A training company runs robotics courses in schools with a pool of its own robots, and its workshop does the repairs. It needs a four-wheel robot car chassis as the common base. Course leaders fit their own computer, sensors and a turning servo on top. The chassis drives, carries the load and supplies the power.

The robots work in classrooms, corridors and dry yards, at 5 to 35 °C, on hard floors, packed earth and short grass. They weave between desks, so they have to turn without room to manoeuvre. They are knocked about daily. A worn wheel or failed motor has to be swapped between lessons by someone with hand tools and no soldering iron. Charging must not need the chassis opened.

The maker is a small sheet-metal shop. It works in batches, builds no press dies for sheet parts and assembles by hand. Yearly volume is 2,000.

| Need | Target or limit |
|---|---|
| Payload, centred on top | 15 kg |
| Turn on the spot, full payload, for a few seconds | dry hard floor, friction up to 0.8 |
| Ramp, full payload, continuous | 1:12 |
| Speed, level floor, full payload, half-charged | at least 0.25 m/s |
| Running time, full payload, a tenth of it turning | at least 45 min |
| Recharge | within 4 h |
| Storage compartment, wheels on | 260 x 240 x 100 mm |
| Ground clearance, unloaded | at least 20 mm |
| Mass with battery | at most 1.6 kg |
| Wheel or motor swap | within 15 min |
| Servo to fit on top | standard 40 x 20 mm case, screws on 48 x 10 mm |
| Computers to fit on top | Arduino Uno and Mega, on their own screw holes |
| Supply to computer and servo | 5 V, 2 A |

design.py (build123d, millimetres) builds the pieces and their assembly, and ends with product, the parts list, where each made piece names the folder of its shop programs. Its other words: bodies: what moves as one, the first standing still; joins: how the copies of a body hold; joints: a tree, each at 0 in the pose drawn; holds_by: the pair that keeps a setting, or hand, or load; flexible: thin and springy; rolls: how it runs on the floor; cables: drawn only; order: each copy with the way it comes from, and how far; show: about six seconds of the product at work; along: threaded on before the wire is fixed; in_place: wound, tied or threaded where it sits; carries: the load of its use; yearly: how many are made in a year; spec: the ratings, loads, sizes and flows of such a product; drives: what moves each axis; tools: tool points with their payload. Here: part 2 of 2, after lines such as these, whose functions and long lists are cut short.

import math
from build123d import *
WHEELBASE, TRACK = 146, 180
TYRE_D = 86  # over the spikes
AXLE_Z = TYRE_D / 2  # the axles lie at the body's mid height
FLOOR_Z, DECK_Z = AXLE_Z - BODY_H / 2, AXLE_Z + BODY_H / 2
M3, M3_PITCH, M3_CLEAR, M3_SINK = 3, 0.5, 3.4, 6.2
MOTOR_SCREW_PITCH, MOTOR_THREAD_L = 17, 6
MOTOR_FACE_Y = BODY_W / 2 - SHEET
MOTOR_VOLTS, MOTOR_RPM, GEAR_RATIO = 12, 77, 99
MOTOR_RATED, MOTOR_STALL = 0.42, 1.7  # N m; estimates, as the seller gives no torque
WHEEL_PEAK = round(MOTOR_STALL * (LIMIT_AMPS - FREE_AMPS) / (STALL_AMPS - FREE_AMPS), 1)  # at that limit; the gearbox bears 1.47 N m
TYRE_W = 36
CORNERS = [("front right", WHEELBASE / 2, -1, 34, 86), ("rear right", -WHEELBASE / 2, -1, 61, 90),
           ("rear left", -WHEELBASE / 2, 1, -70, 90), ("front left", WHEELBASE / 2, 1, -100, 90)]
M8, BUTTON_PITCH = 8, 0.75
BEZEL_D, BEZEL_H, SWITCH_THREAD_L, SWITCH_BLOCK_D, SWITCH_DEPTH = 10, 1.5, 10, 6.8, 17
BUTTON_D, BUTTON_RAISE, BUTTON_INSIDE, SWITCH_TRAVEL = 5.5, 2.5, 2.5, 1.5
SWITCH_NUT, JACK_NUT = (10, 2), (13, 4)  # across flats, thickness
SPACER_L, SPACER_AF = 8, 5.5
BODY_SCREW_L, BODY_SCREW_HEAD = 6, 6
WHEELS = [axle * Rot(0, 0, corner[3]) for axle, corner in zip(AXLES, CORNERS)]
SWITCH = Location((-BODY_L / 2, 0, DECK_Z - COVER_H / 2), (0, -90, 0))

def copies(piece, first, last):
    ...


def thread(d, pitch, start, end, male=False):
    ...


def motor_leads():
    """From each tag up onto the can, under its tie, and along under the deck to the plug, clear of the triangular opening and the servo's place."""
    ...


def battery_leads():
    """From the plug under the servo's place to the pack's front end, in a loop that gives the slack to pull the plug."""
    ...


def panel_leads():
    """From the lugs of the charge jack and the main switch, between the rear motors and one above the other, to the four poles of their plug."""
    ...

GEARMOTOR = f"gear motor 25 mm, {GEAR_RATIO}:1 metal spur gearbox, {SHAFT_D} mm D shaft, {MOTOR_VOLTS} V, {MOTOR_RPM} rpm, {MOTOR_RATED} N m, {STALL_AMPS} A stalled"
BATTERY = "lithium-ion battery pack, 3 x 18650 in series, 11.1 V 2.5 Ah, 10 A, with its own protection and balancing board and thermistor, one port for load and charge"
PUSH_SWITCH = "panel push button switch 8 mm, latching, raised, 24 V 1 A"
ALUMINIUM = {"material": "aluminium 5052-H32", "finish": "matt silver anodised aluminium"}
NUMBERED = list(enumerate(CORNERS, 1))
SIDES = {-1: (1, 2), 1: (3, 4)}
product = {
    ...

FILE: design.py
    "pieces": {
        "Deck": {"folder": "deck", **ALUMINIUM},
        "Floor plate": {"folder": "floor_plate", **ALUMINIUM},
        "Side rail": {"folder": "side_rail", **ALUMINIUM},
        "End cover": {"folder": "end_cover", **ALUMINIUM},
        "Coupling": {"folder": "coupling", "material": "brass C360", "finish": "brass"},
        "Rim": {"folder": "rim", "material": "ABS", "finish": "chrome"},
        "Tyre": {"folder": "tyre", "material": "rubber NR", "finish": "black rubber"},
        "Foam insert": {"folder": "foam_insert", "material": "foam", "finish": "dark grey foam"},
        "Driver board": {"folder": "driver_board", "material": "FR4", "finish": "green plastic"},
        "Gearmotor": {"bought": GEARMOTOR, "material": "steel", "finish": "zinc steel", "grams": 97,
                      "threads": [thread(M3, M3_PITCH, (i * MOTOR_SCREW_PITCH / 2, 0, 0), (i * MOTOR_SCREW_PITCH / 2, 0, -MOTOR_THREAD_L)) for i in (-1, 1)]},
        "Gearmotor shaft": {"bought": GEARMOTOR, "material": "steel", "finish": "steel", "grams": 3},
        "Suppression capacitor": {"bought": "ceramic disc capacitor 100 nF 50 V", "material": "ceramic", "finish": "#c8862a plastic", "grams": 0.2},
        "Cable tie": {"bought": "cable tie 2.5 x 160, nylon, 80 N", "material": "pa66", "finish": "black plastic", "grams": 0.45, "flexible": True},
        "Battery": {"bought": BATTERY, "material": "steel", "finish": "grey plastic", "grams": 150},
        "Anti-slip pad": {"bought": "self-adhesive rubber pad 18 x 37 x 5", "material": "rubber", "finish": "black rubber", "grams": 3.9},
        "Bridge pad": {"bought": "self-adhesive rubber pad 29 x 37 x 1.5", "material": "rubber", "finish": "black rubber", "grams": 1.9},
        "Stop pad": {"bought": "self-adhesive rubber pad 24 x 8 x 1.5", "material": "rubber", "finish": "black rubber", "grams": 0.35},
        "Battery strap": {"bought": "hook-and-loop battery strap 16 x 200", "material": "fabric", "finish": "black fabric", "grams": 4},
        "Battery socket": {"bought": "XT30PW-M board socket, 2 poles, 15 A", "material": "PA6", "finish": "yellow plastic", "grams": 1.3},
        "Battery plug": {"bought": "XT30U-F plug, 2 poles, 15 A", "material": "PA6", "finish": "yellow plastic", "grams": 1},
        "Motor socket": {"bought": "JST B2P-VH board socket, 2 poles, 10 A", "material": "PA6", "finish": "white plastic", "grams": 0.5},
        "Motor plug": {"bought": "JST VHR-2N plug with crimp contacts, 2 poles, 10 A", "material": "PA6", "finish": "white plastic", "grams": 0.7},
        "Host socket": {"bought": "JST B8B-PHDSS board socket, 8 poles, 3 A", "material": "PA6", "finish": "white plastic", "grams": 0.4},
        "Panel socket": {"bought": "JST B4B-XH-A board socket, 4 poles, 3 A", "material": "PA6", "finish": "white plastic", "grams": 0.4},
        "Panel plug": {"bought": "JST XHP-4 plug with crimp contacts, 4 poles, 3 A", "material": "PA6", "finish": "white plastic", "grams": 0.5},
        "Main switch": {"bought": PUSH_SWITCH, "material": "brass", "finish": "nickel", "grams": 3,
                        "threads": [thread(M8, BUTTON_PITCH, (0, 0, 0), (0, 0, -SWITCH_THREAD_L), male=True)]},
        "Switch button": {"bought": PUSH_SWITCH, "material": "brass", "finish": "nickel", "grams": 0.6},
        "Switch nut": {"bought": "thin panel nut M8x0.75, hexagon 10, 2 thick, brass", "material": "brass", "finish": "nickel", "grams": 0.6,
                       "threads": [thread(M8, BUTTON_PITCH, (0, 0, 0), (0, 0, SWITCH_NUT[1]))]},
        "Charge jack": {"bought": "JACK 5.5x2.1", "finish": "black plastic"},
        "Jack nut": {"bought": "ISO4035 M8x1", "finish": "zinc steel"},
        "Spacer": {"bought": "hexagon standoff M3 x 8, female-female, 5.5 across flats, brass", "material": "brass", "finish": "brass", "grams": 1.41,
                   "threads": [thread(M3, M3_PITCH, (0, 0, 0), (0, 0, SPACER_L))]},
        "Clinch nut": {"bought": "CLINCH M3", "finish": "zinc steel"},
        "Body screw, locking patch": {"bought": "countersunk screw M3x6, cross recess, JIS B 1111", "material": "steel", "finish": "nickel", "grams": 0.45,
                                      "threads": [thread(M3, M3_PITCH, (0, 0, (M3 - M3_SINK) / 2), (0, 0, -BODY_SCREW_L), male=True)]},
        "Motor screw, thread lock": {"bought": "ISO7380 M3x5", "finish": "zinc steel"},
        "Board screw, locking patch": {"bought": "ISO7380 M3x5", "finish": "zinc steel"},
        "Set screw, thread lock": {"bought": "ISO4026 M4x4"},
        "Wheel screw, locking patch": {"bought": "ISO7045 M4x16", "finish": "nickel"},
    },
    "bodies": {
        "body": ["Floor plate-1"],
        **{f"{name} wheel": [f"{piece}-{n}" for piece in ("Gearmotor shaft", "Coupling", "Set screw, thread lock", "Rim", "Foam insert", "Tyre", "Wheel screw, locking patch")] for n, (name, *_) in NUMBERED},
        "switch button": ["Switch button-1"],
    },
    "joins": [
        *[[nut, f"Side rail-{k}", "press"] for k in (1, 2) for nut in copies("Clinch nut", 10 * k - 9, 10 * k)],  # clinched after anodising
        *[[f"Tyre-{n}", f"Rim-{n}", "glue"] for n, _ in NUMBERED],
        *[[f"Suppression capacitor-{n}", f"Gearmotor-{n}", "solder"] for n, _ in NUMBERED],
        *[[f"Cable tie-{n}", f"Gearmotor-{n}", "tie"] for n, _ in NUMBERED],
        *[[part, "Driver board-1", "solder"] for part in (*copies("Motor socket", 1, 4), "Battery socket-1", "Host socket-1", "Panel socket-1")],
        *[[f"Motor plug-{n}", f"Motor socket-{n}", "press"] for n, _ in NUMBERED],  # sprung contacts and a latch hold them
        *[[f"{part} plug-1", f"{part} socket-1", "press"] for part in ("Battery", "Panel")],  # sprung contacts hold them
        *[[pad, "Floor plate-1", "glue"] for pad in (*copies("Anti-slip pad", 1, 2), "Bridge pad-1", *copies("Stop pad", 1, 2))],
        ["Battery strap-1", "Battery-1", "tie"],  # it closes by hook and loop
        ["Battery strap-1", "Floor plate-1", "tie"],
    ],
    "joints": [
        *[{"name": name, "type": "hinge", "on": "body", "moves": f"{name} wheel", "at": [x, side * MOTOR_FACE_Y, AXLE_Z], "axis": [0, 1, 0]} for name, x, side, *_ in CORNERS],
        {"name": "main switch", "type": "slide", "on": "body", "moves": "switch button", "at": list(SWITCH.position), "axis": [1, 0, 0],
         "range": [0, SWITCH_TRAVEL], "holds_by": ["Switch button-1", "Main switch-1"]},
    ],
    # The speed holds at 12 V; the pack gives 12.6 V when full and 11.1 V at half charge
    "drives": [{"joint": name, "by": [f"Gearmotor-{n}", f"Gearmotor shaft-{n}"], "rated": MOTOR_RATED, "peak": WHEEL_PEAK, "speed": MOTOR_RPM * 6} for n, (name, *_) in NUMBERED],
    "rolls": {"along": [1, 0, 0], "wheels": [[name, f"Tyre-{n}"] for n, (name, *_) in NUMBERED]},
    # With 15 kg on a floor of friction 0.8, a turn on the spot takes 0.87 N m a wheel, for seconds; with 6 kg it stays within the rated torque.
    "tools": [{"on": "Deck-1", "at": [0, 0, DECK_Z], "payload_kg": 15}],
    "carries": [{"on": ["Deck-1"], "newtons": 150}],
    # Battery rail: 11.1 V, 10 A at most, from the battery by two 0.8 mm2 leads and the XT30 (J1), through the 10 A fuse F1 and the transistor Q1.
    # The pack's own board, inside its sleeve with the thermistor, balances the cells and cuts off when one is full, empty or hot, or on a short circuit.
    # Main switch: on the rear cover, by two 0.2 mm2 leads to poles 3 and 4 of J7; it works Q1, and so cuts all four drives and the 5 V rail.
    # Charge rail: 12.6 V, 1 A, from a plug-in charger for three lithium cells, by the jack on the rear cover and two 0.2 mm2 leads to poles 1 and 2 of J7,
    # through the resetting fuse F6 and the diode D3, which keeps the jack dead; it charges with the main switch off.
    # Motors: from the bridges U2 to U5, each limited to 2.1 A, by the VH plugs (J2 to J5) and two 0.5 mm2 leads, red from pole 2 to the plus tag.
    # A resetting fuse (F2 to F5) in each motor's line holds its rated 0.9 A and opens on a lasting stall. No brakes, no encoders.
    # Logic rail: 5 V, 2 A, from the converter U1 to the socket J6, for the buyer's computer and servo.
    # J6 also takes that computer's two PWM lines for each side, straight to the bridges, and gives it the battery's voltage; with its plug out the bridges sleep.
    "cables": [*motor_leads(), *battery_leads(), *panel_leads()],
    "order": [
        {"put": ["Floor plate-1"]},
        {"put": copies("Spacer", 1, 4), "from": [0, 0, 1], "travel": 10},
        {"put": copies("Body screw, locking patch", 1, 4), "from": [0, 0, -1], "travel": 10},
        *[step for k, (side, ends) in enumerate(SIDES.items(), 1) for step in (
            {"group": f"drive side {k}", "steps": [
                {"put": [f"Side rail-{k}"]},
                {"put": copies("Clinch nut", 10 * k - 9, 10 * k - 5), "from": [0, 0, 1], "travel": 5},
                {"put": copies("Clinch nut", 10 * k - 4, 10 * k), "from": [0, 0, -1], "travel": 5},
                *[{"put": [f"Gearmotor-{n}", f"Gearmotor shaft-{n}"], "from": [0, -side, 0], "travel": 30} for n in ends],
                {"put": copies("Motor screw, thread lock", 4 * k - 3, 4 * k), "from": [0, side, 0], "travel": 10},
                {"put": copies("Suppression capacitor", *ends), "from": [0, -side, 0], "travel": 10},
                {"put": copies("Cable tie", *ends), "in_place": "tied"}]},
            {"put": [f"@drive side {k}"], "from": [0, 0, 1], "travel": 45})],
        {"put": copies("Body screw, locking patch", 5, 10), "from": [0, 0, -1], "travel": 10},
        {"group": "board", "steps": [
            {"put": ["Driver board-1"]},
            {"put": [*copies("Motor socket", 1, 4), "Battery socket-1", "Host socket-1", "Panel socket-1"], "from": [0, 0, 1], "travel": 10}]},
        {"put": ["@board"], "from": [0, 0, 1], "travel": 40},
        {"put": copies("Board screw, locking patch", 1, 4), "from": [0, 0, 1], "travel": 35},
        {"put": copies("Motor plug", 1, 4), "from": [0, 0, 1], "travel": 30},  # their leads were soldered to the tags before the ties were closed
        {"put": [*copies("Anti-slip pad", 1, 2), "Bridge pad-1"], "from": [0, 0, 1], "travel": 40},
        {"put": ["Stop pad-1"], "path": [[3, 0, 0], [0, 0, 35]]},
        {"put": ["Stop pad-2"], "path": [[-3, 0, 0], [0, 0, 35]]},
        {"put": ["Battery-1"], "from": [0, 0, 1], "travel": 40},
        {"put": ["Battery strap-1"], "in_place": "threaded"},  # it is laid under the bridge before the pack goes in, and closed here
        {"put": ["Battery plug-1"], "path": [[8, 0, 0], [0, 0, 30]]},
        {"put": ["End cover-1"], "from": [1, 0, 0], "travel": 25},
        {"group": "rear cover", "steps": [
            {"put": ["End cover-2"]},
            {"put": ["Main switch-1", "Switch button-1"], "from": [-1, 0, 0], "travel": 25},
            {"put": ["Charge jack-1"], "from": [-1, 0, 0], "travel": 20},
            {"put": ["Switch nut-1", "Jack nut-1"], "from": [1, 0, 0], "travel": 25}]},
        {"put": ["@rear cover"], "from": [-1, 0, 0], "travel": 25},
        {"put": ["Panel plug-1"], "from": [0, 0, 1], "travel": 30},  # its leads were soldered to the lugs and sleeved before the cover went on
        {"put": copies("Body screw, locking patch", 11, 14), "from": [0, 0, -1], "travel": 10},
        {"put": copies("Body screw, locking patch", 15, 18), "from": [0, 0, 1], "travel": 10},
        {"put": ["Deck-1"], "from": [0, 0, 1], "travel": 20},
        {"put": copies("Body screw, locking patch", 19, 24), "from": [0, 0, 1], "travel": 10},
        *[step for (n, (name, _, side, *_)), wheel in zip(NUMBERED, WHEELS) for step in (
            {"put": [f"Coupling-{n}"], "from": [0, side, 0], "travel": 15},
            {"put": [f"Set screw, thread lock-{n}"], "from": list(wheel.x_axis.direction), "travel": 8},
            {"group": f"{name} wheel", "steps": [
                {"put": [f"Tyre-{n}"]},
                {"put": [f"Foam insert-{n}"], "from": [0, side, 0], "travel": 40},
                {"put": [f"Rim-{n}"], "from": [0, side, 0], "travel": 40}]},
            {"put": [f"@{name} wheel"], "from": [0, side, 0], "travel": 25},
            {"put": [f"Wheel screw, locking patch-{n}"], "from": [0, side, 0], "travel": 25})],
    ],
    "show": [
        {"move": {"main switch": SWITCH_TRAVEL}, "seconds": 0.5},
        {"move": {"roll": 300}, "seconds": 1.5},
        {"move": {"roll": -150}, "seconds": 2.5},
        {"move": {"roll": 0}, "seconds": 1},
        {"move": {"main switch": 0}, "seconds": 0.5},
    ],
    "spec": {"size": [WHEELBASE + TYRE_D, TRACK + TYRE_W, TYRE_D], "grams": 1380, "volts": 11.1},
}
